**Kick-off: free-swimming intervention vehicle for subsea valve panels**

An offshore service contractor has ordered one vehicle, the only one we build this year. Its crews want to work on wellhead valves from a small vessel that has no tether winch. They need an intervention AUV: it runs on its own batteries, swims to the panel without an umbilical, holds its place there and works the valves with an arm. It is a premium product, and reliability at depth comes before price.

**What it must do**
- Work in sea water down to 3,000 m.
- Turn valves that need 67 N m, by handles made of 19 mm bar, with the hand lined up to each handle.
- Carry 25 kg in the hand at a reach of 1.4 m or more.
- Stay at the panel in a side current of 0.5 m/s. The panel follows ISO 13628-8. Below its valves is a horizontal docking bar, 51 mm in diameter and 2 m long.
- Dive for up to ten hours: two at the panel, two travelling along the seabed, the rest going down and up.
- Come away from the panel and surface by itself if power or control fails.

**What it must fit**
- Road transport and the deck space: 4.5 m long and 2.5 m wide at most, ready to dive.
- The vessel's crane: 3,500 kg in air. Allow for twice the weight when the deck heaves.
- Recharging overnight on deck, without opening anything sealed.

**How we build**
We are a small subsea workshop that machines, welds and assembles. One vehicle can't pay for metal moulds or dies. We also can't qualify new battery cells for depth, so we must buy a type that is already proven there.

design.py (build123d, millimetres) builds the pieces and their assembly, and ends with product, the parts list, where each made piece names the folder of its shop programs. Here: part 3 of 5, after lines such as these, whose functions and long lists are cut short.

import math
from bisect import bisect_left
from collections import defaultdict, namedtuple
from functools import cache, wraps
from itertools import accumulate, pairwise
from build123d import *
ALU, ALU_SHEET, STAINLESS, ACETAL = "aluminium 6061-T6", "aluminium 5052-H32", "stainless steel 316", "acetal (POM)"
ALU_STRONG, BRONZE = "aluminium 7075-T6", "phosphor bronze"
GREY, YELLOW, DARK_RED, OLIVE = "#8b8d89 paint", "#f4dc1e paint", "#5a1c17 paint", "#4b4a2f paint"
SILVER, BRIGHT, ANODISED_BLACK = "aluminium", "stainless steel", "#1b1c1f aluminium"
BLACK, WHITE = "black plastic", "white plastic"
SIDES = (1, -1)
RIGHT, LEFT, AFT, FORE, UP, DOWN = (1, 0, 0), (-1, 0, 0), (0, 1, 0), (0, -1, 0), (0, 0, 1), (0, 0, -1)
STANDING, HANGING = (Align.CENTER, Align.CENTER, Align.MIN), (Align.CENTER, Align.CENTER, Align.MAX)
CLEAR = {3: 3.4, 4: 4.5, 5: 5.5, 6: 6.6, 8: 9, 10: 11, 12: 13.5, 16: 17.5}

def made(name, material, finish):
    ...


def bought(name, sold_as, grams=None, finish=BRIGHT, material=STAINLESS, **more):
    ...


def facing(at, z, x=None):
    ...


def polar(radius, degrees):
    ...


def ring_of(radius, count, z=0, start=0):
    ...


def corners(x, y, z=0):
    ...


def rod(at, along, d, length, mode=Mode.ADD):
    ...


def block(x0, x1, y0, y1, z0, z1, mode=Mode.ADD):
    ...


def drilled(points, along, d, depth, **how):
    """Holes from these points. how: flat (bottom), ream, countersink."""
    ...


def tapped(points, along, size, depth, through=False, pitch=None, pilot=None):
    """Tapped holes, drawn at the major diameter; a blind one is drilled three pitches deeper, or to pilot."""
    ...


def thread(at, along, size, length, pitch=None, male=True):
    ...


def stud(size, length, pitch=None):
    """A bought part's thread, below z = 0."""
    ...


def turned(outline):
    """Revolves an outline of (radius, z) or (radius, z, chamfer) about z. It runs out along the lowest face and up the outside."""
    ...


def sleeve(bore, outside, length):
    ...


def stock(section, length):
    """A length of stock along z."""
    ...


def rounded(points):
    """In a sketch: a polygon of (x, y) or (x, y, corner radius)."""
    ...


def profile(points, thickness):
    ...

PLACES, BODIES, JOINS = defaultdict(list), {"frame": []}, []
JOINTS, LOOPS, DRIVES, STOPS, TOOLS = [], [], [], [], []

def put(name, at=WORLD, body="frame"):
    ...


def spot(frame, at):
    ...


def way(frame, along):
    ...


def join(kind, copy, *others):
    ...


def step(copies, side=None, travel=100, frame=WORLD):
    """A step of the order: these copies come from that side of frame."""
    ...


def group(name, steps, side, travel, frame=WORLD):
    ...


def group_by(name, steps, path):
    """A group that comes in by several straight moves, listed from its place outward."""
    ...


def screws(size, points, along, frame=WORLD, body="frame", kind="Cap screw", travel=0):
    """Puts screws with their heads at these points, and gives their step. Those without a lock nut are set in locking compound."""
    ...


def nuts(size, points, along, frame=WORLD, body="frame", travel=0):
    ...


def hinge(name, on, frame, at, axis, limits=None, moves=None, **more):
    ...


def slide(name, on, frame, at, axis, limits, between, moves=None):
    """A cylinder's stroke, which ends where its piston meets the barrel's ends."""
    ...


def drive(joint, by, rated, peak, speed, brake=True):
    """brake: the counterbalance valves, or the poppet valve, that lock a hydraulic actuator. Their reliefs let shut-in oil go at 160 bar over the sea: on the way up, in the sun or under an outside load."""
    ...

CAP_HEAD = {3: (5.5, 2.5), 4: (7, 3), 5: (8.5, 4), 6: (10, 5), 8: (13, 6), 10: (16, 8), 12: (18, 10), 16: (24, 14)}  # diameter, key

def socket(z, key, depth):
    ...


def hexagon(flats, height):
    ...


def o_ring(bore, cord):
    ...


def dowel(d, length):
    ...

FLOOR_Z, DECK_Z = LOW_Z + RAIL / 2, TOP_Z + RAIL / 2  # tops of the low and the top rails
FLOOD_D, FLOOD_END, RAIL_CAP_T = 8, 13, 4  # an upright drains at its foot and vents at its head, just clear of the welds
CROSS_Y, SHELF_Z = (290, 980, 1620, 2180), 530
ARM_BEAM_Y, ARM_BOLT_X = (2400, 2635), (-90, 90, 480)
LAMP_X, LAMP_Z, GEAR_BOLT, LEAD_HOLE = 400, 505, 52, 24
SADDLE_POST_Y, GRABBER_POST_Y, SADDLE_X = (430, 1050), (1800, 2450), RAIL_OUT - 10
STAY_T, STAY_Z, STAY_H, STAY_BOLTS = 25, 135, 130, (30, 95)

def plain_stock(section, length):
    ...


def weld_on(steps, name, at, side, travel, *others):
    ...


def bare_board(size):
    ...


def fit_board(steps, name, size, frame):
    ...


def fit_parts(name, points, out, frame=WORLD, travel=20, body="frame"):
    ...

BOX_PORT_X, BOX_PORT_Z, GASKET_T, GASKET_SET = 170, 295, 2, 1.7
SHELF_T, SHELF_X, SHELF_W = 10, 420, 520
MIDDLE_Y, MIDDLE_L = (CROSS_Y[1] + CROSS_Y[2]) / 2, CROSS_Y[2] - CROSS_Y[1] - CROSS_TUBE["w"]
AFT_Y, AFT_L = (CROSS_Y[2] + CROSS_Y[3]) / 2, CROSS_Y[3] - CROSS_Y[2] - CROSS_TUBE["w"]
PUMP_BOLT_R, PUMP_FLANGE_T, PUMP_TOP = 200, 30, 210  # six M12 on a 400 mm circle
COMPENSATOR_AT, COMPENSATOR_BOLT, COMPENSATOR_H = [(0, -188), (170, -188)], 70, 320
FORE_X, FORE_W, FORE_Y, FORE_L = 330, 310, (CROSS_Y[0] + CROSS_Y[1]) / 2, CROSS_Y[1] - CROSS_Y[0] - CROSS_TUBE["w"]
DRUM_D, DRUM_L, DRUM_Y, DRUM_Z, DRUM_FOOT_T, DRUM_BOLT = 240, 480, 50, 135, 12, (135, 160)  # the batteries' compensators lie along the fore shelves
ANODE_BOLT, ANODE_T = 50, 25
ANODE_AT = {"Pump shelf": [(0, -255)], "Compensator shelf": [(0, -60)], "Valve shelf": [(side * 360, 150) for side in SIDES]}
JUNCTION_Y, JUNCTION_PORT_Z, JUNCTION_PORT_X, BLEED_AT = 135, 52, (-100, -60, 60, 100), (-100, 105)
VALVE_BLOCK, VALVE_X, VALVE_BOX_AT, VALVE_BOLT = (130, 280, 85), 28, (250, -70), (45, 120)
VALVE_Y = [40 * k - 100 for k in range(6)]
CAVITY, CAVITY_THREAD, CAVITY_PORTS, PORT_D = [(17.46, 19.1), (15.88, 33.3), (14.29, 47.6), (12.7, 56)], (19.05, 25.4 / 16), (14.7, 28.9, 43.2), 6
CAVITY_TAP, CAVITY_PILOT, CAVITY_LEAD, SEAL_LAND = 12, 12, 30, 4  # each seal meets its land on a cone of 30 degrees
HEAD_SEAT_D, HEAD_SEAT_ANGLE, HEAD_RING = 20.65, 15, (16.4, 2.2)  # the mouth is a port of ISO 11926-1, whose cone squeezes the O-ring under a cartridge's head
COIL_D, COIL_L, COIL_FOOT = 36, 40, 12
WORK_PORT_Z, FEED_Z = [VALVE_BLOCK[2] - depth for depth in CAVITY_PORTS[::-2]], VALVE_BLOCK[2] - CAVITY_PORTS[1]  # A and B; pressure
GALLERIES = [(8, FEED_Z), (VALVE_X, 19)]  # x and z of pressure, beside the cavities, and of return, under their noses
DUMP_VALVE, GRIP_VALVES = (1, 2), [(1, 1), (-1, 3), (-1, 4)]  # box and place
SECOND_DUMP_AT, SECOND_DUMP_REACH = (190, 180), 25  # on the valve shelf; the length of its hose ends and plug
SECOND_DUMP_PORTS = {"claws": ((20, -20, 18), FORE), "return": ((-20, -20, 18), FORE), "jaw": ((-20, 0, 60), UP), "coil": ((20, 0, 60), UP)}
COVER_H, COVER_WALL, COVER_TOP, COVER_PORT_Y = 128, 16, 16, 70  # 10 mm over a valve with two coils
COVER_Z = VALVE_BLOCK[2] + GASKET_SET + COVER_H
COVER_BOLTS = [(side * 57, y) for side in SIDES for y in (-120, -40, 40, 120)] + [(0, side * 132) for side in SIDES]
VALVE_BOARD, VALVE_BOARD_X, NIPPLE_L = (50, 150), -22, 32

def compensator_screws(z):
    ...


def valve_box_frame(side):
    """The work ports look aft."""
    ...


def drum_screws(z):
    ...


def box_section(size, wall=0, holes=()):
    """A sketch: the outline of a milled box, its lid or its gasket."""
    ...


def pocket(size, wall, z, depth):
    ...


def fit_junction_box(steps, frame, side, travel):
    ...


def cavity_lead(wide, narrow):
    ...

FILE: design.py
@made("Valve cover", ALU, ANODISED_BLACK)
def make_valve_cover():
    with BuildPart() as cover:
        extrude(box_section(VALVE_BLOCK), COVER_H)
        pocket(VALVE_BLOCK, COVER_WALL, 0, COVER_H - COVER_TOP)
        for z, along in ((0, UP), (COVER_H, DOWN)):
            drilled([(x, y, z) for x, y in COVER_BOLTS], along, CLEAR[6], COVER_H / 2 + 2)
        tapped([(0, side * COVER_PORT_Y, COVER_H) for side in SIDES], DOWN, 16, COVER_TOP, through=True, pitch=1.5)
    return cover.part


@made("Valve board", "FR4", "green")
def make_valve_board():
    return bare_board(VALVE_BOARD)


def cartridge(coils):
    """Its nose is stepped like the cavity; three O-rings with back-up rings part the four ports. The coils are stacked on its tube, under a nut."""
    (size, pitch), nose, neck, coil_top = CAVITY_THREAD, [], HEAD_RING[0] / 2, COIL_FOOT + coils * COIL_L
    for (wide, depth), (d, _) in pairwise(CAVITY):
        top, seal = -depth - cavity_lead(wide, d) - 0.5, d / 2 - 0.01
        nose = [(d / 2 - 1.5, top - SEAL_LAND), (seal, top - SEAL_LAND), (seal, top), (wide / 2 - 1.5, top), *nose]
    with BuildPart() as valve:
        hexagon(22, COIL_FOOT)
        turned([(0, nose[0][1]), *nose[1:], (CAVITY[0][0] / 2 - 1.5, -10), (size / 2, -10), (size / 2, -3), (neck, -3), (neck, COIL_FOOT),
                (COIL_D / 2, COIL_FOOT, 1), (COIL_D / 2, coil_top, 1), (10, coil_top), (10, coil_top + 11, 1), (0, coil_top + 11)])
        thread((0, 0, -3), DOWN, size, 7, pitch)
    return valve.part


@bought("Cartridge valve", "proportional 4/3 cartridge valve SAE 08 with its nose seals, float centre, 210 bar 4 l/min, two coils 24 V 0.3 A", 520)
def make_cartridge_valve():
    return cartridge(2)


@bought("Grip valve", "three-position poppet cartridge valve SAE 08 with its nose seals and an inlet check, 210 bar, two coils 24 V 0.3 A; A fed, shut without leak or to return; B to return", 520)
def make_grip_valve():  # it holds a claw or the jaw shut whatever the gallery's pressure does
    return cartridge(2)


@bought("Dump valve", "double poppet cartridge valve SAE 08 with its nose seals, 210 bar, coil 24 V 0.3 A; shut without leak with current, both work ports to return without", 300)
def make_dump_valve():
    return cartridge(1)


@bought("Second dump valve", "double poppet dump valve 3000 m in its own body, balanced through its return port, 210 bar, coil 24 V 0.3 A, with hose ends and plug; shut without leak with current, both work ports to return without", 1500)
def make_second_dump_valve():  # in parallel with the first, so that either one frees all three grips
    with BuildPart() as valve:
        foot(GEAR_BOLT)
        block(-35, 35, -20, 20, 0, 60)
        for at, out in SECOND_DUMP_PORTS.values():
            rod(at, out, 12, SECOND_DUMP_REACH)
    return valve.part


@bought("Cartridge O-ring", "ORING 16.4x2.2", None, "black rubber", "rubber NBR")
def make_cartridge_o_ring():  # it seals port B from the cover
    return o_ring(*HEAD_RING)


def nipple(size, pitch, flats, length, bore=0, screwed=None):
    with BuildPart() as fitting:
        hexagon(flats, 6)
        Cylinder(flats / 2 - 1, length, align=STANDING)
        stud(size, screwed or min(size, 12), pitch)
        if bore:
            Hole(bore / 2)
    return fitting.part


@bought("Small nipple", "hose end M10 x 1 with bonded seal, DN 4", 25)
def make_small_nipple():
    return nipple(10, 1, 14, NIPPLE_L, 4)


@bought("Large nipple", "hose end M14 x 1.5 with bonded seal, DN 8", 45)
def make_large_nipple():
    return nipple(14, 1.5, 17, NIPPLE_L, 8)


@bought("Gallery plug", "hexagon plug M14 x 1.5 with bonded seal", 22)
def make_gallery_plug():
    return nipple(14, 1.5, 17, 6)


@bought("Feed plug", "flush sealing plug M8 x 1 with hexagon socket, 400 bar", 3)
def make_feed_plug():
    with BuildPart() as plug:
        stud(8, 8, 1)
        socket(0, 4, 4)
    return plug.part


def fit_valve_box(steps, side):
    frame, (width, length, height) = SHELVES["Valve shelf"] * valve_box_frame(side), VALVE_BLOCK
    bench, kinds = [step(put("Valve block", frame))], {DUMP_VALVE: "Dump valve", **dict.fromkeys(GRIP_VALVES, "Grip valve")}
    for k, y in enumerate(VALVE_Y):
        mouth = frame * Pos(VALVE_X, y, height)
        valve = [step(put(kinds.get((side, k), "Cartridge valve"), mouth)), step(put("Cartridge O-ring", mouth * Pos(0, 0, -HEAD_RING[1] / 2)), DOWN, 60)]
        bench += group(f"valve {len(PLACES['Cartridge O-ring'])}", valve, UP, 80)
    bench += [fit_parts("Feed plug", [(width / 2, y, FEED_Z) for y in VALVE_Y], RIGHT, frame),
              fit_parts("Small nipple", [(width / 2, y, z) for y in VALVE_Y for z in WORK_PORT_Z], RIGHT, frame)]
    for end in SIDES:
        bench.append(fit_parts("Gallery plug" if side < 0 < end else "Large nipple", [(x, end * length / 2, z) for x, z in GALLERIES], (0, end, 0), frame))
    fit_board(bench, "Valve board", VALVE_BOARD, frame * Pos(VALVE_BOARD_X, 0, height))
    bench += [step(put("Valve gasket", frame * Pos(0, 0, height)), UP, COVER_H), step(put("Valve cover", frame * Pos(0, 0, height + GASKET_SET)), UP, COVER_H),
              screws("M6x140", [(x, y, COVER_Z) for x, y in COVER_BOLTS], DOWN, frame),
              fit_parts("Connector", [(0, side * COVER_PORT_Y, COVER_Z)], UP, frame), step(put("Oil port", frame * Pos(0, -side * COVER_PORT_Y, COVER_Z) * Rot(0, 0, 180)), UP, 20)]
    steps += [*group(f"valve box {len(PLACES['Valve block'])}", bench, UP, 400), screws("M8x25", corners(*VALVE_BOLT, -SHELF_T), UP, frame)]


SHELVES = {"Pump shelf": Pos(SHELF_X, MIDDLE_Y, SHELF_Z), "Compensator shelf": Pos(-SHELF_X, MIDDLE_Y, SHELF_Z), "Valve shelf": Pos(0, AFT_Y, SHELF_Z)}
FORE_SHELVES = {side: Pos(side * FORE_X, FORE_Y, SHELF_Z) for side in SIDES}
TAIL_BOX = SHELVES["Compensator shelf"] * Pos(0, JUNCTION_Y, 0) * Rot(0, 0, -90)


def weld_shelves(steps, cross):
    for name, at in SHELVES.items():
        join("weld", plate := put(name, at), *(cross[2:] if name == "Valve shelf" else cross[1:3]))
        steps.append({"put": [plate], "path": [[0, 0, -100], [0, 60, 0], [0, 0, -450]]} if name == "Valve shelf" else step(plate, DOWN, 100))
    for at in FORE_SHELVES.values():
        weld_on(steps, "Fore shelf", at, DOWN, 100, *cross[:2])


def load_shelves(steps):
    for name, frame in SHELVES.items():
        steps += [step([put("Anode", frame * Pos(at)) for at in ANODE_AT[name]], UP, 400),
                  screws("M8x35", [(x + side * ANODE_BOLT, y, ANODE_T) for x, y in ANODE_AT[name] for side in SIDES], DOWN, frame)]
    frame = SHELVES["Compensator shelf"]
    fit_junction_box(steps, TAIL_BOX, UP, 400)
    steps += [step([put("Compensator", frame * Pos(at)) for at in COMPENSATOR_AT], UP, 400),
              screws("M8x20", compensator_screws(12), DOWN, frame)]
    for side, frame in FORE_SHELVES.items():
        steps += [step(put("Battery compensator", frame), UP, 400), screws("M8x20", drum_screws(DRUM_FOOT_T), DOWN, frame)]
        fit_valve_box(steps, side)
    fit_instrument(steps, ["Second dump valve"], SHELVES["Valve shelf"] * Pos(*SECOND_DUMP_AT, 0), GEAR_BOLT)


def fit_pump(steps):
    frame = SHELVES["Pump shelf"]
    steps += [step(put("Pump unit", frame), UP, 750), screws("M12x60", ring_of(PUMP_BOLT_R, 6, PUMP_FLANGE_T), DOWN, frame), nuts(12, ring_of(PUMP_BOLT_R, 6, -SHELF_T), DOWN, frame)]


# ---------------------------------------------------------------- cylinders and pins: x runs along a cylinder, z along its pins
PIN_D, PIN_PLAY, CLIP_T, BUSH_WALL = 16, 0.8, 1.3, 1
Ram = namedtuple("Ram", "bore outside rod closed stroke nose tail")  # nose, tail: from each pin to the barrel
EYE_W, EYE_R, PISTON_L, PORT_PITCH, RELIEF_D = 24, 16, 10, 22, 12
RELIEFS = "two counterbalance valves with 160 bar port reliefs"


def clevis_pin(d, grip):
    """ISO 2341 with a groove for DIN 6799: its head bears on z = 0."""
    r, groove = d / 2 - 0.05, -grip - PIN_PLAY
    with BuildPart() as pin:
        turned([(0, groove - 5), (r, groove - 5, 1), (r, groove - CLIP_T - 0.05), (6, groove - CLIP_T - 0.05), (6, groove), (r, groove), (r, 0), (12.5, 0), (12.5, 4.5, 1), (0, 4.5)])
    return pin.part


@bought("Clip", "DIN6799 12")
def make_clip():
    with BuildPart() as clip:
        sleeve(12, 23, CLIP_T)
        block(0, 12, -5.2, 5.2, 0, CLIP_T, Mode.SUBTRACT)
    return clip.part


def pin_through(steps, frame, grip, body):
    """A clevis pin along the frame's z, about its origin; its clip comes from +x."""
    steps += [step(pin := put(f"Clevis pin 16x{grip}", frame * Pos(0, 0, grip / 2), body), UP, grip + 10, frame),
              step(clip := put("Clip", frame * Pos(0, 0, -grip / 2 - PIN_PLAY - CLIP_T - 0.025) * Rot(0, 0, 180), body), RIGHT, 25, frame)]
    join("snap", clip, pin)


def cylinder_eye(width):
    Cylinder(EYE_R, width)
    Cylinder(PIN_D / 2, width, mode=Mode.SUBTRACT)


def barrel(size, eye_w=EYE_W):
    """About its base pin. A block on its back holds both ports, and a counterbalance valve for each."""
    floor, front = size.tail + 4, size.closed - size.nose
    with BuildPart() as part:
        block(0, size.tail, -12, 12, -EYE_W / 2, EYE_W / 2)
        cylinder_eye(eye_w)
        rod((size.tail, 0, 0), RIGHT, size.outside, front - size.tail)
        block(floor + 4, floor + 4 + 2 * PORT_PITCH, 0, size.outside / 2 + 12, -14, 14)
        for side in SIDES:
            rod((floor + 4 + 2 * PORT_PITCH, size.outside / 2 + 5, side * 7.5), RIGHT, RELIEF_D, 16)
        rod((floor, 0, 0), RIGHT, size.bore, size.stroke + PISTON_L, Mode.SUBTRACT)
        rod((floor, 0, 0), RIGHT, size.rod + 0.1, size.closed, Mode.SUBTRACT)
    return part.part


def piston_rod(size, eye_w=EYE_W):
    """About its eye."""
    end = size.tail + 4 - size.closed
    with BuildPart() as part:
        rod((end, 0, 0), RIGHT, size.rod, -end)
        rod((end, 0, 0), RIGHT, size.bore - 0.1, PISTON_L)
        cylinder_eye(eye_w)
    return part.part


def slide_block(size, thickness, bore):
    """It turns with a fork and slides in its slot."""
    with BuildPart() as part:
        stock({"type": "rect", "w": size, "h": size}, thickness)
        drilled([(0, 0, thickness)], DOWN, bore, thickness, ream=True)
    return part.part


def slide_in_fork(body, lever, driver, seat, reach, nearest):
    """seat: the block's frame, whose -y leads out of the fork. reach, nearest: from the fork's pivot to the pin, at the stroke's ends and at its middle."""
    slide(body, lever, seat, (0, 0, 0), FORE, (nearest - reach - 0.5, 0.5), None)
    LOOPS.append({"between": [body, driver], "at": spot(seat, (0, 0, 0)), "axis": way(seat, UP)})


# ---------------------------------------------------------------- grabbers: x runs aft, y up, z across
GRABBER_X, GRABBER_Z, GUIDE_Y, GUIDE_L = 870, 330, 1650, 1050
GUIDE_TUBE = {"type": "box", "w": 130, "h": 130, "wall": 5, "r": 3}
SLIDE_TUBE = {"type": "box", "w": 90, "h": 90, "wall": 5, "r": 11}
SLIDE_AT, SLIDE_L, BASE_PIN_AT = 80, 1620, 35  # from the guide's closed end
SLIDE_CYLINDER = Ram(40, 50, 28, 1075, 600, 200, 24)
BUSH_L, BUSH_SCREW = 60, 30
# a bush's fixed side is milled to its tube as measured; its running side clears an extrusion that is 0.9 off its size
BUSH_OUT, BUSH_IN, SHOE_OUT, SHOE_IN = 119.4, 91.2, 118.8, 90.4
COLLAR_T, FLUSH_AT, HATCH_AT, HATCH, HATCH_T, HATCH_BOLT = 15, 320, 850, 80, 4, 30
SIDE_PLATE_T, SIDE_PLATE_Z = 12, 110
CLAW_PLATE, CLAW_BOLT, FLANGE_T, CLAW_BACK_T = (90, 160), (25, 62), 12, 15
CHEEK_GAP, CLAW_CHEEK_T, FINGER_T, FINGER_Z, SPACER_L = 47, 10, 15, 8, 31
CLAW_PIVOT, CLAW_STROKE, BAR_AT, BAR_D = (75, 52), 24, 195, 51  # docking bar of ISO 13628-8
CLAW_SHUT_D = BAR_D - 4  # the fingers grip the bar before the piston reaches its end
CLAW_PIN_AT, CLAW_FRONT = CLAW_PIVOT[0] - CLAW_STROKE / 2, SLIDE_AT + SLIDE_L + FLANGE_T + CLAW_BACK_T
CLAW_LEAN = math.degrees(math.atan(CLAW_STROKE / 2 / CLAW_PIVOT[1]))
CLAW_FLOOR = -100  # of the claw cylinder's bore
CLAW_BLOCK, CLAW_BLOCK_T = 24, 14.5  # 7 kN on it make 20 MPa in the slot and 30 on the pin


def grabber_frame(side):
    return facing((side * GRABBER_X, GUIDE_Y, GRABBER_Z), RIGHT, AFT)


def along_grabber(x):
    """Stock lies along the grabber, with its y up."""
    return facing((x, 0, 0), RIGHT, DOWN)


def bush_screws(half, z=BUSH_L / 2):
    """Two points on the top and two on the bottom, with the way inward."""
    return [([(x, side * half, z) for x in (BUSH_SCREW, -BUSH_SCREW)], (0, -side, 0)) for side in SIDES]


@made("Grabber guide", ALU, GREY)
def make_grabber_guide():
    half = GUIDE_TUBE["h"] / 2
    with BuildPart() as guide:
        stock(GUIDE_TUBE, GUIDE_L)
        drilled([(0, half, BASE_PIN_AT)], FORE, PIN_D, 2 * half, ream=True)
        for points, inward in bush_screws(half, GUIDE_L - BUSH_L / 2):
            drilled(points, inward, CLEAR[5], GUIDE_TUBE["wall"])
        tapped([(0, half, FLUSH_AT)], FORE, 10, GUIDE_TUBE["wall"], through=True, pitch=1)
        drilled([(0, half, HATCH_AT)], FORE, 40, GUIDE_TUBE["wall"])
        tapped([(x, half, HATCH_AT + z) for x, z, _ in corners(HATCH_BOLT, HATCH_BOLT)], FORE, 5, GUIDE_TUBE["wall"], through=True)
    return guide.part


@made("Guide collar", ALU, GREY)
def make_guide_collar():
    outside, inside = GUIDE_TUBE["h"] + 2 * SIDE_PLATE_T, GUIDE_TUBE["h"] - 2 * GUIDE_TUBE["wall"] + 1
    with BuildPart() as collar:
        with BuildSketch():
            RectangleRounded(outside, outside, 8)
            RectangleRounded(inside, inside, 2, mode=Mode.SUBTRACT)
        extrude(amount=COLLAR_T)
    return collar.part


@made("Guide hatch", ALU, GREY)
def make_guide_hatch():
    with BuildPart() as hatch:
        with BuildSketch():
            RectangleRounded(HATCH, HATCH, 10)
            with Locations(*corners(HATCH_BOLT, HATCH_BOLT)):
                Circle(CLEAR[5] / 2, mode=Mode.SUBTRACT)
        extrude(amount=HATCH_T)
    return hatch.part


@bought("Flushing nipple", "fresh-water flushing nipple M10 x 1", 30)
def make_flushing_nipple():
    return nipple(10, 1, 22, 26, 5, GUIDE_TUBE["wall"])


@made("Side plate", ALU, GREY)
def make_side_plate():
    low, high = SIDE_PLATE_Z - GRABBER_Z, GUIDE_TUBE["h"] / 2 - 8
    with BuildPart() as plate:
        with BuildSketch():
            rounded([(10, low, 10), (GUIDE_L - 160, low, 10), (GUIDE_L - 160, -70, 10), (GUIDE_L - 10, -50, 10), (GUIDE_L - 10, high, 10), (10, high, 10)])
            with Locations(*[(y - GUIDE_Y, STAY_Z + z - GRABBER_Z) for y in GRABBER_POST_Y for z in STAY_BOLTS]):
                Circle(CLEAR[12] / 2, mode=Mode.SUBTRACT)
        extrude(amount=SIDE_PLATE_T / 2, both=True)
    return plate.part


def slide_bearing(outside, inside):
    with BuildSketch() as section:
        RectangleRounded(outside, outside, 3)
        RectangleRounded(inside, inside, SLIDE_TUBE["r"], mode=Mode.SUBTRACT)
    extrude(section.sketch, BUSH_L)


@made("Mouth bush", ACETAL, BLACK)
def make_mouth_bush():
    with BuildPart() as bush:
        slide_bearing(BUSH_OUT, BUSH_IN)
        for points, inward in bush_screws(BUSH_OUT / 2):
            tapped(points, inward, 5, (BUSH_OUT - BUSH_IN) / 2, through=True)
    return bush.part


@made("Tail shoe", ACETAL, BLACK)
def make_tail_shoe():  # the heads of four screws in the slide peg it
    with BuildPart() as shoe:
        slide_bearing(SHOE_OUT, SHOE_IN)
        for points, inward in bush_screws(SHOE_OUT / 2):
            drilled(points, inward, CAP_HEAD[4][0] + 0.1, (SHOE_OUT - SHOE_IN) / 2)
    return shoe.part


@made("Grabber slide", ALU, "#b4b7ba aluminium")
def make_grabber_slide():
    half = SLIDE_TUBE["h"] / 2
    with BuildPart() as tube:
        stock(SLIDE_TUBE, SLIDE_L)
        drilled([(0, half, BASE_PIN_AT + SLIDE_CYLINDER.closed - SLIDE_AT)], FORE, PIN_D, 2 * half, ream=True)
        for points, inward in bush_screws(half):
            tapped(points, inward, 4, SLIDE_TUBE["wall"], through=True)
    return tube.part


@made("Slide flange", ALU, "#b4b7ba aluminium")
def make_slide_flange():
    with BuildPart() as flange:
        with BuildSketch():
            RectangleRounded(CLAW_PLATE[0] + 10, CLAW_PLATE[1], 10)
            RectangleRounded(76, 76, 6, mode=Mode.SUBTRACT)
            with Locations(*corners(*CLAW_BOLT)):
                Circle(CLEAR[10] / 2, mode=Mode.SUBTRACT)
        extrude(amount=FLANGE_T)
    return flange.part


@made("Claw back", STAINLESS, BRIGHT)
def make_claw_back():
    with BuildPart() as back:
        with BuildSketch():
            RectangleRounded(*CLAW_PLATE, 10)
        extrude(amount=CLAW_BACK_T)
        tapped([(0, 0, 0)], UP, 36, CLAW_BACK_T, through=True, pitch=1.5)
        tapped(corners(*CLAW_BOLT), UP, 10, CLAW_BACK_T, through=True)
    return back.part

@made("Claw cheek", STAINLESS, BRIGHT)
def make_claw_cheek():
    seat = BAR_AT - BAR_D / math.sqrt(2)
    half = [(0, 50), (30, 50, 10), (55, 78, 20), (105, 78, 30), (seat + 46, 58, 4), (seat + 46, 46, 4)]
    with BuildPart() as cheek:
        with BuildSketch():
            rounded([*[(x, -y, *r) for x, y, *r in half], (seat, 0, 10), *half[::-1]])
        extrude(amount=CLAW_CHEEK_T / 2, both=True)
        drilled([(CLAW_PIVOT[0], side * CLAW_PIVOT[1], CLAW_CHEEK_T / 2) for side in SIDES], DOWN, PIN_D, CLAW_CHEEK_T, ream=True)
        drilled([(CLAW_PIN_AT, 0, CLAW_CHEEK_T / 2)], DOWN, PIN_D + 1, CLAW_CHEEK_T)
    return cheek.part


def fork(lean, length, width, slot, start):
    """In a sketch: a lever from the origin, lean degrees behind -y, with an open slot for a slide block."""
    half = [(width / 2, 0), (width / 2, 5 - length), (width / 2 - 5, -length), (slot / 2 + 0.5, -length), (slot / 2, 0.5 - length), (slot / 2, -start, 1)]
    rounded([(*tuple(Vector(x, y).rotate(Axis.Z, -lean))[:2], *r) for x, y, *r in half[::-1] + [(-x, *rest) for x, *rest in half]])


@made("Claw finger", STAINLESS, "blackened steel")
def make_claw_finger():
    x, y = BAR_AT - CLAW_PIVOT[0], CLAW_SHUT_D / math.sqrt(2) - CLAW_PIVOT[1]
    with BuildPart() as finger:
        with BuildSketch():
            rounded([(-27, -20), (24, -20), (x - 40, -20, 20), (x - 20, y - 20, 4), (x, y, 10), (x + 46, y - 46, 3), (x + 68, y - 46, 6), (x + 48, 8, 40), (x - 15, 36, 60), (-27, 22, 15)])
            fork(CLAW_LEAN, 66, 60, CLAW_BLOCK + 0.4, CLAW_PIVOT[1] - CLAW_BLOCK / 2 - 2)
        extrude(amount=FINGER_T / 2, both=True)
        drilled([(0, 0, FINGER_T / 2)], DOWN, PIN_D + 2 * BUSH_WALL, FINGER_T, ream=True)
    return finger.part


@made("Claw block", BRONZE, "bronze")
def make_claw_block():
    return slide_block(CLAW_BLOCK, CLAW_BLOCK_T, PIN_D + 0.03)


def plain_bush(pin, length):
    with BuildPart() as bush:
        turned([(pin / 2 + 0.03, 0), (pin / 2 + BUSH_WALL, 0, 0.3), (pin / 2 + BUSH_WALL, length, 0.3), (pin / 2 + 0.03, length)])
    return bush.part


@bought("Finger bush", "composite plain bush 16 x 18 x 15", 2, "#6b5a3a plastic", "phenolic laminate")
def make_finger_bush():
    return plain_bush(PIN_D, FINGER_T)


def with_bushes(copy, name, places, body):
    """The steps that press bushes into a piece, all along the first one's z."""
    bushes = [put(name, at, body) for at in places]
    join("press", copy, *bushes)
    return [step(copy), step(bushes, UP, 20, places[0])]


@made("Finger spacer", ACETAL, BLACK)
def make_finger_spacer():
    with BuildPart() as spacer:
        turned([(0, 0), (EYE_R, 0, 0.5), (EYE_R, SPACER_L, 0.5), (0, SPACER_L)])
        drilled([(0, 0, SPACER_L)], DOWN, PIN_D + 0.5, SPACER_L)
    return spacer.part


SLIDE_RAM = f"double-acting subsea hydraulic cylinder 40/28 x 600, 140 bar, with {RELIEFS}, position sensor on RS-485, and two oil lines and the bus fed through its rod"
CLAW_RAM = "subsea hydraulic cylinder 40/16 x 24, 140 bar, that a spring extends when its oil is dumped, with a 160 bar port relief, position and pressure sensor on RS-485, nose M36 x 1.5"


@bought("Slide barrel", SLIDE_RAM, 6700)
def make_slide_barrel():
    return barrel(SLIDE_CYLINDER, GUIDE_TUBE["h"] - 11)


@bought("Slide rod", SLIDE_RAM, 5500, "chrome")
def make_slide_rod():
    return piston_rod(SLIDE_CYLINDER, SLIDE_TUBE["h"] - 11)


@bought("Claw barrel", CLAW_RAM, 1400)
def make_claw_barrel():
    with BuildPart() as part:
        rod((CLAW_FLOOR - 10, 0, 0), RIGHT, 52, -CLAW_FLOOR + 10 - CLAW_BACK_T)
        rod((-CLAW_BACK_T, 0, 0), RIGHT, 36, CLAW_BACK_T)
        thread((-CLAW_BACK_T, 0, 0), RIGHT, 36, CLAW_BACK_T, 1.5)
        rod((CLAW_FLOOR, 0, 0), RIGHT, 40, CLAW_STROKE + PISTON_L, Mode.SUBTRACT)
        rod((CLAW_FLOOR, 0, 0), RIGHT, 16.1, -CLAW_FLOOR, Mode.SUBTRACT)
    return part.part


@bought("Claw rod", CLAW_RAM, 380, "chrome")
def make_claw_rod():
    with BuildPart() as part:
        rod((CLAW_FLOOR, 0, 0), RIGHT, 39.9, PISTON_L)
        rod((CLAW_FLOOR, 0, 0), RIGHT, 16, CLAW_PIN_AT - 34 - CLAW_FLOOR)
        block(CLAW_PIN_AT - 34, CLAW_PIN_AT, -9, 9, -7.5, 7.5)
        with Locations((CLAW_PIN_AT, 0, 0)):
            Cylinder(15, 15)
            Cylinder(PIN_D / 2 - 0.008, 15, mode=Mode.SUBTRACT)
    return part.part


def build_claw(hand, frame, carrier):
    claw, plate = f"{hand} claw", frame * along_grabber(-CLAW_BACK_T)
    bench = [step(back := put("Claw back", plate, carrier))]
    for side in SIDES:
        bench.append(step(cheek := put("Claw cheek", frame * Pos(0, 0, side * (CHEEK_GAP + CLAW_CHEEK_T) / 2), carrier), RIGHT, 20, frame))
        join("weld", cheek, back)
    ram = [put("Claw barrel", frame, carrier), put("Claw rod", frame, claw)]
    halves = {name: frame * Rot(turn, 0, 0) for name, turn in (("upper", 0), ("lower", 180))}
    seats = {name: half * Pos(CLAW_PIN_AT, 0, FINGER_Z + 0.25) * Rot(0, 0, -CLAW_LEAN) for name, half in halves.items()}
    bench += [step(ram, LEFT, 110, frame), step([put("Claw block", seat, f"{hand} {name} block") for name, seat in seats.items()], RIGHT, 150, frame),
              step(cross := put("Dowel pin 16x45", frame * Pos(CLAW_PIN_AT, 0, -22.5), claw), UP, 70, frame)]
    join("press", cross, ram[1])
    slide(claw, carrier, frame, (0, 0, 0), RIGHT, (0, CLAW_STROKE), ram)
    drive(claw, ram, 12000, 14000, 12)
    for name, half in halves.items():
        finger, pivot = f"{hand} {name} finger", half * Pos(CLAW_PIVOT)
        hook = put("Claw finger", pivot * Pos(0, 0, FINGER_Z + FINGER_T / 2), finger)
        bench += [*group(finger, with_bushes(hook, "Finger bush", [pivot * Pos(0, 0, FINGER_Z)], finger), AFT, 110, seats[name]),
                  step(put("Finger spacer", pivot * Pos(0, 0, 0.25 - CHEEK_GAP / 2), carrier), AFT, 60, pivot)]
        pin_through(bench, pivot * Rot(0, 0, 90), CHEEK_GAP + 2 * CLAW_CHEEK_T, carrier)
        hinge(finger, carrier, pivot, (0, 0, 0), UP)
        slide_in_fork(f"{hand} {name} block", finger, claw, seats[name] * Pos(0, 0, CLAW_BLOCK_T / 2), math.hypot(CLAW_STROKE / 2, CLAW_PIVOT[1]), CLAW_PIVOT[1])
    return bench


def build_grabber(steps, side):
    frame, hand = grabber_frame(side), "right" if side > 0 else "left"
    body, half, upright = f"{hand} grabber", GUIDE_TUBE["h"] / 2, Rot(-90, 0, 0)
    ram = [put("Slide barrel", frame * Pos(BASE_PIN_AT, 0, 0) * upright), put("Slide rod", frame * Pos(BASE_PIN_AT + SLIDE_CYLINDER.closed, 0, 0) * upright, body)]
    slide(body, "frame", frame, (GUIDE_L, 0, 0), RIGHT, (0, SLIDE_CYLINDER.stroke), ram)
    drive(body, ram, 8000, 8900, 50)
    tail, mouth, head = (frame * along_grabber(x) for x in (SLIDE_AT, GUIDE_L - BUSH_L, SLIDE_AT + SLIDE_L))
    inner = [step(tube := put("Grabber slide", tail, body)), step(flange := put("Slide flange", head, body), RIGHT, 20, frame),
             step(put("Mouth bush", mouth), LEFT, GUIDE_L, frame), step(put("Tail shoe", tail, body), LEFT, 70, frame),
             *[screws("M4x6", points, inward, tail, body, travel=30) for points, inward in bush_screws(SLIDE_TUBE["h"] / 2)], step(ram, LEFT, 1150, frame)]
    join("weld", flange, tube)
    pin_through(inner, frame * Pos(BASE_PIN_AT + SLIDE_CYLINDER.closed, 0, 0) * upright, SLIDE_TUBE["h"], body)
    inner += [*group(f"{hand} claw", build_claw(hand, frame * Pos(CLAW_FRONT, 0, 0), body), RIGHT, 130, frame), screws("M10x25", corners(*CLAW_BOLT), UP, head, body)]
    bench = [step(guide := put("Grabber guide", frame * along_grabber(0)))]
    weld_on(bench, "Side plate", frame * Pos(0, 0, side * (half + SIDE_PLATE_T / 2)), (side, 0, 0), 20, guide)
    for x, towards in ((-COLLAR_T, FORE), (GUIDE_L, AFT)):
        weld_on(bench, "Guide collar", frame * along_grabber(x), towards, 20, guide)
    hatch = frame * Pos(HATCH_AT, half, 0) * upright
    bench += [*group(f"{hand} slide", inner, RIGHT, GUIDE_L + 40, frame), *[screws("M5x16", points, inward, mouth) for points, inward in bush_screws(half)],
              fit_parts("Flushing nipple", [(FLUSH_AT, half, 0)], AFT, frame), step(put("Guide hatch", hatch), UP, 20), screws("M5x12", corners(HATCH_BOLT, HATCH_BOLT, HATCH_T), DOWN, hatch)]
    pin_through(bench, frame * Pos(BASE_PIN_AT, 0, 0) * upright, GUIDE_TUBE["h"], "frame")
    steps += [*group_by(f"{hand} grabber", bench, [(side * 10, 0, 0), (0, 0, 16), (0, GUIDE_L + 100, 0)]),
              screws("M12x30", [(side * (GRABBER_X + half + SIDE_PLATE_T), y, STAY_Z + z) for y in GRABBER_POST_Y for z in STAY_BOLTS], (-side, 0, 0))]


# ---------------------------------------------------------------- arm: x runs along each link, z along its pins. It lies stowed behind the hulls
ARM_Y, ARM_BASE_T, KING_FLANGE_T, KING_COLLAR, KING_BOLT_R = 2800, 20, 20, 10, 52
KING_ROOT_D, KING_D, KING_STEP, KING_BUSH_WALL, KING_CAP_T, KING_CAP_BOLT_R, KING_TIP_D = 55, 45, 106, 2.5, 8, 15, 14
SHOULDER_OUT, UPPER_L, FOREARM_L, YOKE_L, WRIST_L, HAND_L = 120, 600, 300, 180, 150, 250
SHOULDER_POSE, ELBOW_POSE = 65, 128  # stowed: raised from level, and folded from straight
BLOCK_W, SLOT_W, LINK_GAP, CHEEK_T, AXLE_D, LINK_BUSH_D = 70, 25, 74, 20, 28, 32
LINK_W = LINK_GAP + 2 * CHEEK_T
KING_FLANGE, TURRET_FOOT, TURRET_TOP, CAP_LEVEL = 2.5, -200, -40, -60  # the turret's levels are from the shoulder's axle
KING_Z = DECK_Z + ARM_BASE_T + KING_FLANGE_T
SHOULDER_Z = KING_Z + KING_COLLAR + KING_FLANGE - TURRET_FOOT
SWING_LEVER, SWING_PIN_Y, ANCHOR_AT = 140, TURRET_FOOT + BLOCK_W / 2, (500, ARM_Y - 70)
LIFT_BASE, LIFT_EYE, FOLD_BASE, FOLD_EYE = (55, -129), (505, 0), (105, 100), polar(125, 144)
TURRET_SLOT, ELBOW_SLOT, WRIST_SLOT, CAP_POCKET_D = (22, 110, TURRET_FOOT, -92), (-160, -20, -30, 110), (-50, 49, 16, 95), 62
TILT_BASE, TILT_EYE = (-255, 115), polar(70, 74)
ROLL_PORTS, WRIST_PORTS, COLLAR_L, COLLAR_HALF = (163, 48), (108, -42), 48, 40  # the middles of the port faces; the roll hub's port collar
TILT_PORT_Z, ROLL_D, WRIST_D, BUS_SOCKET_L = 26, 96, 82, 25
ARM_RAM, WRIST_RAM = Ram(40, 52, 22, 375, 250, 35, 35), Ram(32, 40, 16, 212, 130, 30, 24)
ELBOW_FACE, ELBOW_BOLT, WRIST_FACE, WRIST_BOLT, HUB_BOLT, SENSOR_BOLT = 115, (58, 22), 65, (50, 22), (20, 20), 37
YOKE_BACK_T, HUB_DOWEL, HUB_DOWEL_Z = 15, (10, 24), 25  # two dowels take each roll's torque: 64 MPa of shear at 250 N m
JAW_PORT_Y, JAW_PORT_RING, JAW_PLUG, JAW_PLUG_RING = 24, (6, 1.5), (14, 8), (18, 1.5)
MAGNET, TURRET_ANODE, UPPER_ANODE, YOKE_ANODE, ANODE_BOSS = (10, 5), (-40, -130), (370, 70), (-135, -5), 4
AXLE_LOCKS = {"shoulder": 155, "elbow": 90, "wrist": 270}  # each axle's set screw lies where a straight driver reaches it on the stowed arm
# the upper arm's box tapers between the lift and the fold cylinder: its ends, and the levels of its top and bottom there
ARM_BOX, ARM_BOX_WALL, ARM_BOX_NOSE = ((70, 72, -30), (420, 35, 18)), 10, 120
JAW_RAM_L, PALM_T, JAW_T, JAW_LINK_T, JAW_LINK_L, JAW_SHUT, JAW_STROKE = 65, 12, 15, 10, 90, -8, 20.5
PALM_X, CRANK_AT, IDLER_AT, CROSS_PIN_Y, JAW_PIN_D = JAW_RAM_L + PALM_T, (112, 34), (102, 62), 11, 10
CROSS_PIN_X, JAW_LINK_Z = CRANK_AT[0] - JAW_STROKE / 2, (JAW_T + JAW_LINK_T) / 2 + 0.3
JAW_LEAN = math.degrees(math.atan(JAW_STROKE / 2 / (CRANK_AT[1] - CROSS_PIN_Y)))
JAW_LINK_W, JAW_PIN_L, AXLE_SEAT, JAW_BLOCK, CROSS_PIN_D, CROSSHEAD_L = 24, 35, 1.5, 13, 8, 24
GRIP_D, GRIP_L, GRIP_X, GRIP_Y = 12, 80, [HAND_L + side * 11 for side in SIDES], 6.3  # two rods on each finger cradle a 19 mm handle of ISO 13628-8
JAW_REACH = Vector(polar(JAW_LINK_L, JAW_SHUT))

SHOULDER = facing((0, ARM_Y + SHOULDER_OUT, SHOULDER_Z), RIGHT, AFT)
KING, KING_TOP = Pos(0, ARM_Y, KING_Z), SHOULDER * facing((-SHOULDER_OUT, TURRET_TOP, 0), AFT, RIGHT)
UPPER_ARM = SHOULDER * Rot(0, 0, SHOULDER_POSE)
FOREARM = UPPER_ARM * Pos(UPPER_L, 0, 0) * Rot(0, 0, -ELBOW_POSE)
WRIST = FOREARM * Pos(FOREARM_L + YOKE_L, 0, 0)
HAND = WRIST * Pos(WRIST_L, 0, 0)
ANCHOR = facing((*ANCHOR_AT, DECK_Z + ARM_BASE_T), AFT, LEFT)


def across(points, thickness, d, **how):
    drilled([(x, y, thickness / 2) for x, y in points], DOWN, d, thickness, **how)


def on_face(x, bolt):
    return [(x, y, z) for y, z, _ in corners(*bolt)]


def axle_lock(angle, reach):
    """A point on the line of an axle's set screw, and the way in."""
    outward = Vector(1, 0, 0).rotate(Axis.Z, angle)
    return [tuple(outward * reach)], tuple(-outward)


def axle_bore(angle, reach):
    """The axle's bore, and the set screw that comes in at this angle, from a face so far out."""
    across([(0, 0)], BLOCK_W, AXLE_D, ream=True)
    tapped(*axle_lock(angle, reach), 8, reach - AXLE_D / 2 + 1, through=True)


def eye_slot(x0, x1, y0, y1):
    """The round-ended slot for a cylinder's eye."""
    with BuildSketch(Plane.XZ.offset(-y0)) as slot:
        with Locations(((x0 + x1) / 2, 0)):
            SlotOverall(x1 - x0, SLOT_W)
    extrude(slot.sketch, y0 - y1, mode=Mode.SUBTRACT)


@made("Arm base", ALU, GREY)
def make_arm_base():
    near, far = ARM_BEAM_Y[0] - 40, ARM_Y + 85
    with BuildPart() as base:
        with BuildSketch():
            rounded([(-130, near, 20), (530, near, 20), (640, ARM_BEAM_Y[1], 40), (640, ARM_Y - 20, 20), (200, ARM_Y - 20, 100), (90, far, 40), (-130, far, 80)])
            with Locations((280, 2520)):
                SlotOverall(260, 150, mode=Mode.SUBTRACT)
            with Locations(*[(x, y) for x in ARM_BOLT_X for y in ARM_BEAM_Y]):
                Circle(CLEAR[16] / 2, mode=Mode.SUBTRACT)
        extrude(amount=ARM_BASE_T)
        drilled([(x, ARM_Y + y, 0) for x, y, _ in ring_of(KING_BOLT_R, 6)], UP, CLEAR[12], ARM_BASE_T)
    return base.part


@made("Swing anchor", ALU, GREY)
def make_swing_anchor():
    middle = SHOULDER_Z + SWING_PIN_Y - DECK_Z - ARM_BASE_T
    low, high = middle - BLOCK_W / 2, middle + BLOCK_W / 2
    with BuildPart() as anchor:
        profile([(-125, 0), (-26, 0), (-26, low, 12), (22, low, 4), (22, middle - SLOT_W / 2), (-30, middle - SLOT_W / 2, 12), (-30, middle + SLOT_W / 2, 12), (22, middle + SLOT_W / 2),
                 (22, high, 4), (-55, high, 20), (-125, 20, 20)], BLOCK_W)
        drilled([(0, high, 0)], FORE, PIN_D, BLOCK_W, ream=True)
    return anchor.part


@made("Kingpin flange", STAINLESS, BRIGHT)
def make_kingpin_flange():
    with BuildPart() as flange:
        with BuildSketch():
            Circle(70)
            Circle(KING_ROOT_D / 2 + 0.15, mode=Mode.SUBTRACT)
        extrude(amount=-KING_FLANGE_T)
        tapped(ring_of(KING_BOLT_R, 6), DOWN, 12, KING_FLANGE_T, through=True)
    return flange.part


@made("Kingpin", STAINLESS, BRIGHT)
def make_kingpin():
    root, r, base = KING_ROOT_D / 2 - 0.06, KING_D / 2 - 0.06, KING_COLLAR + KING_FLANGE
    seat, top = base - TURRET_FOOT + CAP_LEVEL + KING_FLANGE + 0.2, base - TURRET_FOOT + TURRET_TOP - 1
    with BuildPart() as pin:
        turned([(0, 2 - KING_FLANGE_T), (root, 2 - KING_FLANGE_T, 1), (root, 0), (35, 0), (35, KING_COLLAR, 0.5), (root, KING_COLLAR), (root, base + KING_STEP - 10), (r, base + KING_STEP - 1),
                (r, seat, 1), (KING_TIP_D / 2, seat), (KING_TIP_D / 2, top, 1), (0, top)])
        tapped(ring_of(KING_CAP_BOLT_R, 3, seat), DOWN, 6, 14)
        drilled([(0, 0, top)], DOWN, MAGNET[0] + 0.1, MAGNET[1], flat=True)
    return pin.part


def flanged_bush(bore, outside, length, flange, thick):
    with BuildPart() as bush:
        turned([(bore / 2, -thick), (flange / 2, -thick), (flange / 2, 0), (outside / 2, 0), (outside / 2, length, 0.5), (bore / 2, length)])
    return bush.part


@bought("King bush", "flanged composite bush 45 x 50 x 30", 30, "#6b5a3a plastic", "phenolic laminate")
def make_king_bush():
    return flanged_bush(KING_D, KING_D + 2 * KING_BUSH_WALL, 30, 58, KING_FLANGE)


@bought("Root bush", "flanged composite bush 55 x 60 x 40", 45, "#6b5a3a plastic", "phenolic laminate")
def make_root_bush():
    return flanged_bush(KING_ROOT_D, KING_ROOT_D + 2 * KING_BUSH_WALL, 40, 68, KING_FLANGE)


@bought("Link bush", "flanged composite bush 28 x 32 x 20", 10, "#6b5a3a plastic", "phenolic laminate")
def make_link_bush():
    return flanged_bush(AXLE_D, LINK_BUSH_D, CHEEK_T, 40, 1.5)


@made("King cap", STAINLESS, BRIGHT)
def make_king_cap():  # it keeps the turret on the kingpin
    with BuildPart() as cap:
        with BuildSketch():
            Circle(29)
            Circle(KING_TIP_D / 2 + 0.25, mode=Mode.SUBTRACT)
        extrude(amount=KING_CAP_T)
        drilled(ring_of(KING_CAP_BOLT_R, 3), UP, CLEAR[6], KING_CAP_T)
    return cap.part


@made("Turret", ALU, ANODISED_BLACK)
def make_turret():
    king, tip = -SHOULDER_OUT, -SHOULDER_OUT - SWING_LEVER - 22
    low, high, lever = SWING_PIN_Y - SLOT_W / 2, SWING_PIN_Y + SLOT_W / 2, TURRET_FOOT + BLOCK_W
    with BuildPart() as turret:
        profile([(tip, TURRET_FOOT, 4), (-40, TURRET_FOOT, 30), (79, -150, 20), (79, -105, 20), (15, -100, 12), (15, -45, 12), (36, -25, 20), (36, 36, 30), (-30, 36, 30), (-66, TURRET_TOP, 12),
                 (king - 50, TURRET_TOP, 4), (king - 50, lever, 20), (tip, lever, 4), (tip, high), (king - 42, high, 12), (king - 42, low, 12), (tip, low)], BLOCK_W)
        eye_slot(*TURRET_SLOT)
        rod((king, CAP_LEVEL, 0), AFT, CAP_POCKET_D, TURRET_TOP - CAP_LEVEL, Mode.SUBTRACT)
        drilled([(king, TURRET_FOOT, 0)], AFT, KING_D + 2 * KING_BUSH_WALL, CAP_LEVEL - TURRET_FOOT, flat=True)
        rod((king, TURRET_FOOT, 0), AFT, KING_ROOT_D + 2 * KING_BUSH_WALL, KING_STEP, Mode.SUBTRACT)
        drilled([(king - SWING_LEVER, TURRET_FOOT, 0)], AFT, PIN_D, BLOCK_W, ream=True)
        across([LIFT_BASE], BLOCK_W, PIN_D, ream=True)
        axle_bore(AXLE_LOCKS["shoulder"], 43)
        tapped([(king + side * SENSOR_BOLT, TURRET_TOP, 0) for side in SIDES], FORE, 5, 12)
        tapped([(*TURRET_ANODE, -BLOCK_W / 2)], UP, 6, 12)
    return turret.part


def link_cheek(outline, axles, pins, anode):
    with BuildPart() as cheek:
        profile(outline, CHEEK_T)
        across([(x, 0) for x in axles], CHEEK_T, LINK_BUSH_D, ream=True)
        across(pins, CHEEK_T, PIN_D, ream=True)
        tapped([(x + side * SENSOR_BOLT, 0, CHEEK_T / 2) for x in axles for side in SIDES], DOWN, 5, CHEEK_T, through=True)
        tapped([(*anode, CHEEK_T / 2)], DOWN, 6, CHEEK_T, through=True)
    return cheek.part


@made("Upper arm cheek", ALU, ANODISED_BLACK)
def make_upper_arm_cheek():
    end = UPPER_L + 46
    return link_cheek([(-46, -46, 44), (45, -46, 60), (90, -37, 60), (170, -37, 60), (215, -46, 60), (end, -46, 44), (end, 46, 44), (510, 46, 60), (400, 100, 80), (175, 100, 120),
                       (125, 126, 30), (75, 126, 30), (-46, 30, 50)], (0, UPPER_L), (LIFT_EYE, FOLD_BASE), UPPER_ANODE)


@made("Upper arm box", ALU, ANODISED_BLACK)
def make_upper_arm_box():  # welded all round to both cheeks, it closes the link against the yaw's twist: 40 MPa in the welds at the rated torque, 110 stalled
    (x0, top0, low0), (x1, top1, low1) = ARM_BOX

    def section(x, inset):
        part = (x - x0) / (x1 - x0)
        return (x, low0 + part * (low1 - low0) + inset), (x, top0 + part * (top1 - top0) - inset)

    near, far = section(x0 + ARM_BOX_WALL, ARM_BOX_WALL), section(x1 - ARM_BOX_NOSE, ARM_BOX_WALL)
    with BuildPart() as box:
        with BuildSketch() as outline:
            rounded([(x0, low0, 10), (x1, low1, 6), (x1, top1, 6), (x0, top0, 10)])
        extrude(outline.sketch, LINK_GAP / 2, both=True)
        with BuildSketch() as hollow:
            rounded([(*at, 11) for at in (near[0], *far, near[1])])
        extrude(hollow.sketch, LINK_GAP / 2, both=True, mode=Mode.SUBTRACT)
        drilled([(x0, near[0][1] + 14, 0)], RIGHT, FLOOD_D, ARM_BOX_WALL)  # it floods and drains through both ends
        drilled([(far[1][0] - 15, section(far[1][0] - 15, 0)[1][1] + 1, 0)], FORE, FLOOD_D, ARM_BOX_WALL + 3)
    return box.part


@made("Yoke cheek", ALU, ANODISED_BLACK)
def make_yoke_cheek():
    return link_cheek([(46, -46, 44), (46, 46, 44), (-20, 46, 20), (-48, 30, 20), (-110, 30, 40), (-256, 147, 20), (-290, 113, 20), (-YOKE_L, 40, 10), (-YOKE_L, -46, 4)], (0,), (TILT_BASE,), YOKE_ANODE)


@made("Yoke back", ALU, ANODISED_BLACK)
def make_yoke_back():
    with BuildPart() as back:
        with BuildSketch():
            Rectangle(LINK_GAP, 84)
            Circle(15, mode=Mode.SUBTRACT)
        extrude(amount=YOKE_BACK_T)
        drilled(corners(*HUB_BOLT), UP, CLEAR[8], YOKE_BACK_T)
        drilled([(side * HUB_DOWEL_Z, 0, 0) for side in SIDES], UP, HUB_DOWEL[0] + 0.03, YOKE_BACK_T, ream=True)
    return back.part


@made("Pin boss", ALU, ANODISED_BLACK)
def make_pin_boss():
    length = (LINK_GAP - SLOT_W) / 2
    with BuildPart() as boss:
        turned([(0, 0), (EYE_R, 0, 0.5), (EYE_R, length, 0.5), (0, length)])
        drilled([(0, 0, length)], DOWN, PIN_D, length, ream=True)
    return boss.part


@made("Axle", STAINLESS, BRIGHT)
def make_axle():
    r, half = AXLE_D / 2 - 0.02, LINK_W / 2 - 0.5
    with BuildPart() as axle:
        turned([(0, -half), (r, -half, 1), (r, half, 1), (0, half)])
        drilled([(0, 0, half)], DOWN, MAGNET[0] + 0.1, MAGNET[1], flat=True)
        drilled([(0, r, 0)], FORE, 9, AXLE_SEAT, flat=True)
    return axle.part


@bought("Sensor magnet", "diametric SmCo sensor magnet, welded into a 316L can 10 x 5, 400 bar", 3)
def make_sensor_magnet():
    return dowel(*MAGNET)


@bought("Angle sensor", "12-bit absolute magnetic angle sensor in oil, 300 bar, 24 V, RS-485", 160, BLACK, ACETAL)
def make_angle_sensor():
    with BuildPart() as sensor:
        with BuildSketch():
            SlotOverall(2 * SENSOR_BOLT + 16, 44)
            with Locations((SENSOR_BOLT, 0), (-SENSOR_BOLT, 0)):
                Circle(CLEAR[5] / 2, mode=Mode.SUBTRACT)
        extrude(amount=6)
        turned([(0, 6), (22, 6), (22, 22, 2), (6, 22), (6, 30), (0, 30)])
    return sensor.part


@made("Elbow block", ALU, ANODISED_BLACK)
def make_elbow_block():
    with BuildPart() as elbow_block:
        profile([(ELBOW_FACE, -70, 4), (ELBOW_FACE, 70, 4), (88, 70, 4), (56, 32, 20), (-24, 32, 12), (-98, 106, 20), (-135, 74, 20), (-14, -28, 28), (56, -28, 20), (88, -70, 4)], BLOCK_W)
        eye_slot(*ELBOW_SLOT)
        across([FOLD_EYE], BLOCK_W, PIN_D, ream=True)
        axle_bore(AXLE_LOCKS["elbow"], 32)
        tapped(on_face(ELBOW_FACE, ELBOW_BOLT), LEFT, 10, 18)
    return elbow_block.part


@made("Wrist block", ALU, ANODISED_BLACK)
def make_wrist_block():
    with BuildPart() as wrist_block:
        profile([(WRIST_FACE, -62, 4), (WRIST_FACE, 62, 4), (38, 90, 20), (-2, 90, 20), (-28, -5, 20), (-20, -26, 10), (26, -26, 14), (42, -62, 4)], BLOCK_W)
        eye_slot(*WRIST_SLOT)
        across([TILT_EYE], BLOCK_W, PIN_D, ream=True)
        axle_bore(AXLE_LOCKS["wrist"], 26)
        tapped(on_face(WRIST_FACE, WRIST_BOLT), LEFT, 8, 15)
    return wrist_block.part


LARGE_RAM = f"double-acting subsea hydraulic cylinder 40/22 x 250, 140 bar, with bushed eyes and {RELIEFS}"
SMALL_RAM = f"double-acting subsea hydraulic cylinder 32/16 x 130, 140 bar, with bushed eyes and {RELIEFS}"
ROLL_ACTUATOR = f"hydraulic rotary actuator 270 degrees, 250 N m at 140 bar, with bearings in oil, {RELIEFS}, angle sensor and feed-through for six oil lines and the bus"
WRIST_MOTOR = f"slow hydraulic piston motor, 190 N m at 140 bar, with bearings in oil, {RELIEFS}, angle sensor and feed-through for two oil lines and the bus"
JAW_RAM = "compact subsea hydraulic cylinder 32/12 x 20.5, 140 bar, that a spring extends when its oil is dumped, with a 160 bar port relief, position and pressure sensor on RS-485, fed through two ports and a wet-mate plug in its base"


@bought("Arm barrel", LARGE_RAM, 2600)
def make_arm_barrel():
    return barrel(ARM_RAM)


@bought("Arm rod", LARGE_RAM, 1200, "chrome")
def make_arm_rod():
    return piston_rod(ARM_RAM)


@bought("Wrist barrel", SMALL_RAM, 850)
def make_wrist_barrel():
    return barrel(WRIST_RAM)


@bought("Wrist rod", SMALL_RAM, 420, "chrome")
def make_wrist_rod():
    return piston_rod(WRIST_RAM)


def port_grid(middle, across):
    """Two rows of ports on a level face, with room for a spanner on each hose end."""
    return [(middle[0] + (line - 0.5) * PORT_PITCH, middle[1], (k - (across - 1) / 2) * PORT_PITCH) for k in range(across) for line in (0, 1)]


def hose_ports(points):
    for at in points:
        tapped([at], FORE if at[1] > 0 else AFT, 10, 12, pitch=1)


ROLL_INLETS, WRIST_INLETS = port_grid(ROLL_PORTS, 4), port_grid(WRIST_PORTS, 2)
TILT_OUTLETS = [(FOREARM_L - PORT_PITCH / 2, COLLAR_HALF, side * TILT_PORT_Z) for side in SIDES]
WRIST_OUTLETS = port_grid((FOREARM_L - COLLAR_L / 2, -COLLAR_HALF), 2)


def actuator_case(start, end, d, bolt, size, flange, ports):
    """The hub runs 18 deep in its end. Level with the ports, the bus's socket and the two counterbalance valves stand on one side, and an anode's boss on the other."""
    (x0, y, z0), (x1, _, z1), edge = min(ports), max(ports), PORT_PITCH / 2
    with BuildPart() as case:
        block(start, start + flange, -bolt[0] - 12, bolt[0] + 12, -BLOCK_W / 2, BLOCK_W / 2)
        rod((start + flange, 0, 0), RIGHT, d, end - start - flange)
        block(x0 - edge, x1 + edge, *sorted((0, y)), z0 - edge, z1 + edge)
        rod(((x0 + x1) / 2, 0, 0), DOWN, 16, d / 2 + 12)
        for x in (x0, x1):
            rod((x, y - math.copysign(RELIEF_D / 2 + 2, y), 0), DOWN, RELIEF_D, d / 2 + 8)
        rod(((x0 + x1) / 2, 0, 0), UP, 30, d / 2 + ANODE_BOSS)
        tapped([((x0 + x1) / 2, 0, d / 2 + ANODE_BOSS)], DOWN, 6, 12)
        rod((end, 0, 0), LEFT, 70.1, 18, Mode.SUBTRACT)
        drilled(on_face(start, bolt), RIGHT, CLEAR[size], flange)
        hose_ports(ports)
    return case.part


def hub_dowels(x):
    return [(x, 0, side * HUB_DOWEL_Z) for side in SIDES]


def actuator_hub(end, proud):
    """It stands so far proud of its case."""
    rod((end, 0, 0), LEFT, 70, proud + 17.95)
    tapped(on_face(end, HUB_BOLT), LEFT, 8, 17)
    drilled(hub_dowels(end), LEFT, HUB_DOWEL[0] - 0.03, HUB_DOWEL[1] / 2, flat=True)


def jaw_ports(x):
    """Above, the line that shuts the jaw; below, the one that opens it."""
    return [(x, side * JAW_PORT_Y, 0) for side in SIDES]


@bought("Roll case", ROLL_ACTUATOR, 5600, ANODISED_BLACK)
def make_roll_case():
    return actuator_case(ELBOW_FACE, FOREARM_L - COLLAR_L - 2, ROLL_D, ELBOW_BOLT, 10, 15, ROLL_INLETS)


@bought("Roll hub", ROLL_ACTUATOR, 2300)
def make_roll_hub():  # the oil lines leave by a square collar, and the bus by a socket in its face
    with BuildPart() as hub:
        block(FOREARM_L - COLLAR_L, FOREARM_L, -COLLAR_HALF, COLLAR_HALF, -BLOCK_W / 2, BLOCK_W / 2)
        actuator_hub(FOREARM_L, COLLAR_L + 2)
        hose_ports(TILT_OUTLETS + WRIST_OUTLETS)
        rod((FOREARM_L, 0, 0), RIGHT, 16, BUS_SOCKET_L)
    return hub.part


@bought("Wrist case", WRIST_MOTOR, 2600, ANODISED_BLACK)
def make_wrist_case():
    return actuator_case(WRIST_FACE, WRIST_L - 6, WRIST_D, WRIST_BOLT, 8, 12, WRIST_INLETS)


@bought("Wrist hub", WRIST_MOTOR, 700)
def make_wrist_hub():  # its face hands the jaw's two oil lines and the bus to the jaw's barrel, each inside an O-ring
    with BuildPart() as hub:
        actuator_hub(WRIST_L, 6)
        for points, (bore, cord), way_d, way_l in ((jaw_ports(WRIST_L), JAW_PORT_RING, 3, 18), ([(WRIST_L, 0, 0)], JAW_PLUG_RING, JAW_PLUG[0] + 0.2, JAW_PLUG[1] + 0.5)):
            drilled(points, LEFT, bore + 2 * cord, 0.8 * cord, flat=True)
            drilled(points, LEFT, way_d, way_l, flat=True)
    return hub.part


@bought("Port O-ring", "ORING 6x1.5", None, "black rubber", "rubber NBR")
def make_port_o_ring():
    return o_ring(*JAW_PORT_RING)


@bought("Plug O-ring", "ORING 18x1.5", None, "black rubber", "rubber NBR")
def make_plug_o_ring():
    return o_ring(*JAW_PLUG_RING)


@bought("Jaw barrel", JAW_RAM, 1700)
def make_jaw_barrel():
    with BuildPart() as part:
        rod((0, 0, 0), RIGHT, 76, JAW_RAM_L)
        rod((12, 0, 0), RIGHT, 32, JAW_STROKE + PISTON_L, Mode.SUBTRACT)
        rod((12, 0, 0), RIGHT, 12.1, JAW_RAM_L, Mode.SUBTRACT)
        rod((0, 0, 0), LEFT, *JAW_PLUG)
        for (_, y, _), x in zip(jaw_ports(0), (12 + JAW_STROKE + PISTON_L, 12)):  # to the rod's side of the piston, and under it
            rod((0, y, 0), RIGHT, 3, x + 2, Mode.SUBTRACT)
            rod((x, y, 0), FORE if y > 0 else AFT, 2.5, JAW_PORT_Y - 10, Mode.SUBTRACT)
        drilled(on_face(0, HUB_BOLT), RIGHT, CLEAR[8], JAW_RAM_L)
        drilled(hub_dowels(0), RIGHT, HUB_DOWEL[0] + 0.03, HUB_DOWEL[1] / 2 + 1, flat=True)
    return part.part


@bought("Jaw rod", JAW_RAM, 140, "chrome")
def make_jaw_rod():  # a key in its tip holds it while the crosshead is screwed on
    shoulder = CROSS_PIN_X - CROSSHEAD_L / 2
    with BuildPart() as part:
        rod((12, 0, 0), RIGHT, 31.9, PISTON_L)
        rod((12, 0, 0), RIGHT, 12, shoulder - 12)
        rod((shoulder, 0, 0), RIGHT, 10, 16)
        thread((shoulder, 0, 0), RIGHT, 10, 16)
        with BuildSketch(Plane.YZ.offset(shoulder + 16)):
            RegularPolygon(2.5, 6, major_radius=False)
        extrude(amount=-6, mode=Mode.SUBTRACT)
    return part.part


@made("Palm", STAINLESS, BRIGHT)
def make_palm():
    with BuildPart() as palm:
        with BuildSketch():
            rounded([(-14, -78, 6), (14, -78, 6), (40, 0, 40), (14, 78, 6), (-14, 78, 6), (-40, 0, 40)])
        extrude(amount=PALM_T)
        drilled(corners(*HUB_BOLT), UP, CLEAR[8], PALM_T)
        drilled([(0, 0, 0)], UP, 13, PALM_T)
    return palm.part


@made("Palm lug", STAINLESS, BRIGHT)
def make_palm_lug():
    with BuildPart() as lug:
        profile([(PALM_X, 21), (125, 21, 4), (125, 42, 10), (111, 75, 10), (PALM_X, 75)], JAW_T)
        across((CRANK_AT, IDLER_AT), JAW_T, JAW_PIN_D + 2 * BUSH_WALL, ream=True)
    return lug.part


@bought("Jaw bush", "composite plain bush 10 x 12 x 15", 1, "#6b5a3a plastic", "phenolic laminate")
def make_jaw_bush():
    return plain_bush(JAW_PIN_D, JAW_T)


@made("Crosshead", BRONZE, "bronze")
def make_crosshead():  # 40.9 over its corners, it turns between lugs that are 42 apart
    with BuildPart() as crosshead:
        stock({"type": "rect", "w": JAW_T, "h": 38}, CROSSHEAD_L)
        drilled([(JAW_T / 2, side * CROSS_PIN_Y, CROSSHEAD_L / 2) for side in SIDES], LEFT, CROSS_PIN_D + 0.03, JAW_T, ream=True)
        tapped([(0, 0, 0)], UP, 10, CROSSHEAD_L, through=True)
    return crosshead.part


@made("Jaw block", BRONZE, "bronze")
def make_jaw_block():  # 2.4 kN on it make 19 MPa in the slot
    return slide_block(JAW_BLOCK, JAW_LINK_T - 0.3, CROSS_PIN_D - 0.03)


def jaw_link(crank):
    with BuildPart() as link:
        with BuildSketch():
            with Locations(JAW_REACH / 2):
                SlotCenterToCenter(JAW_LINK_L, JAW_LINK_W, rotation=JAW_SHUT)
            if crank:
                fork(JAW_LEAN, 31, 32, JAW_BLOCK + 0.3, CRANK_AT[1] - CROSS_PIN_Y - JAW_BLOCK / 2 - 1.5)
        extrude(amount=JAW_LINK_T / 2, both=True)
        across([(0, 0), (JAW_REACH.X, JAW_REACH.Y)], JAW_LINK_T, JAW_PIN_D - 0.03, ream=True)
    return link.part


@made("Jaw crank", STAINLESS, BRIGHT)
def make_jaw_crank():
    return jaw_link(True)


@made("Jaw idler", STAINLESS, BRIGHT)
def make_jaw_idler():
    return jaw_link(False)


@made("Jaw finger", STAINLESS, BRIGHT)
def make_jaw_finger():
    with BuildPart() as finger:
        profile([(190, GRIP_Y, 8), (HAND_L + 25, GRIP_Y, 2), (HAND_L + 25, 24, 6), (197, 65, 10), (175, 56, 10)], JAW_T)
        with Locations(*[(x, GRIP_Y) for x in GRIP_X]):
            Hole(GRIP_D / 2 + 0.05)
        across([tuple(JAW_REACH + at)[:2] for at in (CRANK_AT, IDLER_AT)], JAW_T, JAW_PIN_D + 2 * BUSH_WALL, ream=True)
    return finger.part


@made("Grip rod", STAINLESS, BRIGHT)
def make_grip_rod():
    return plain_stock({"type": "round", "d": GRIP_D}, GRIP_L)
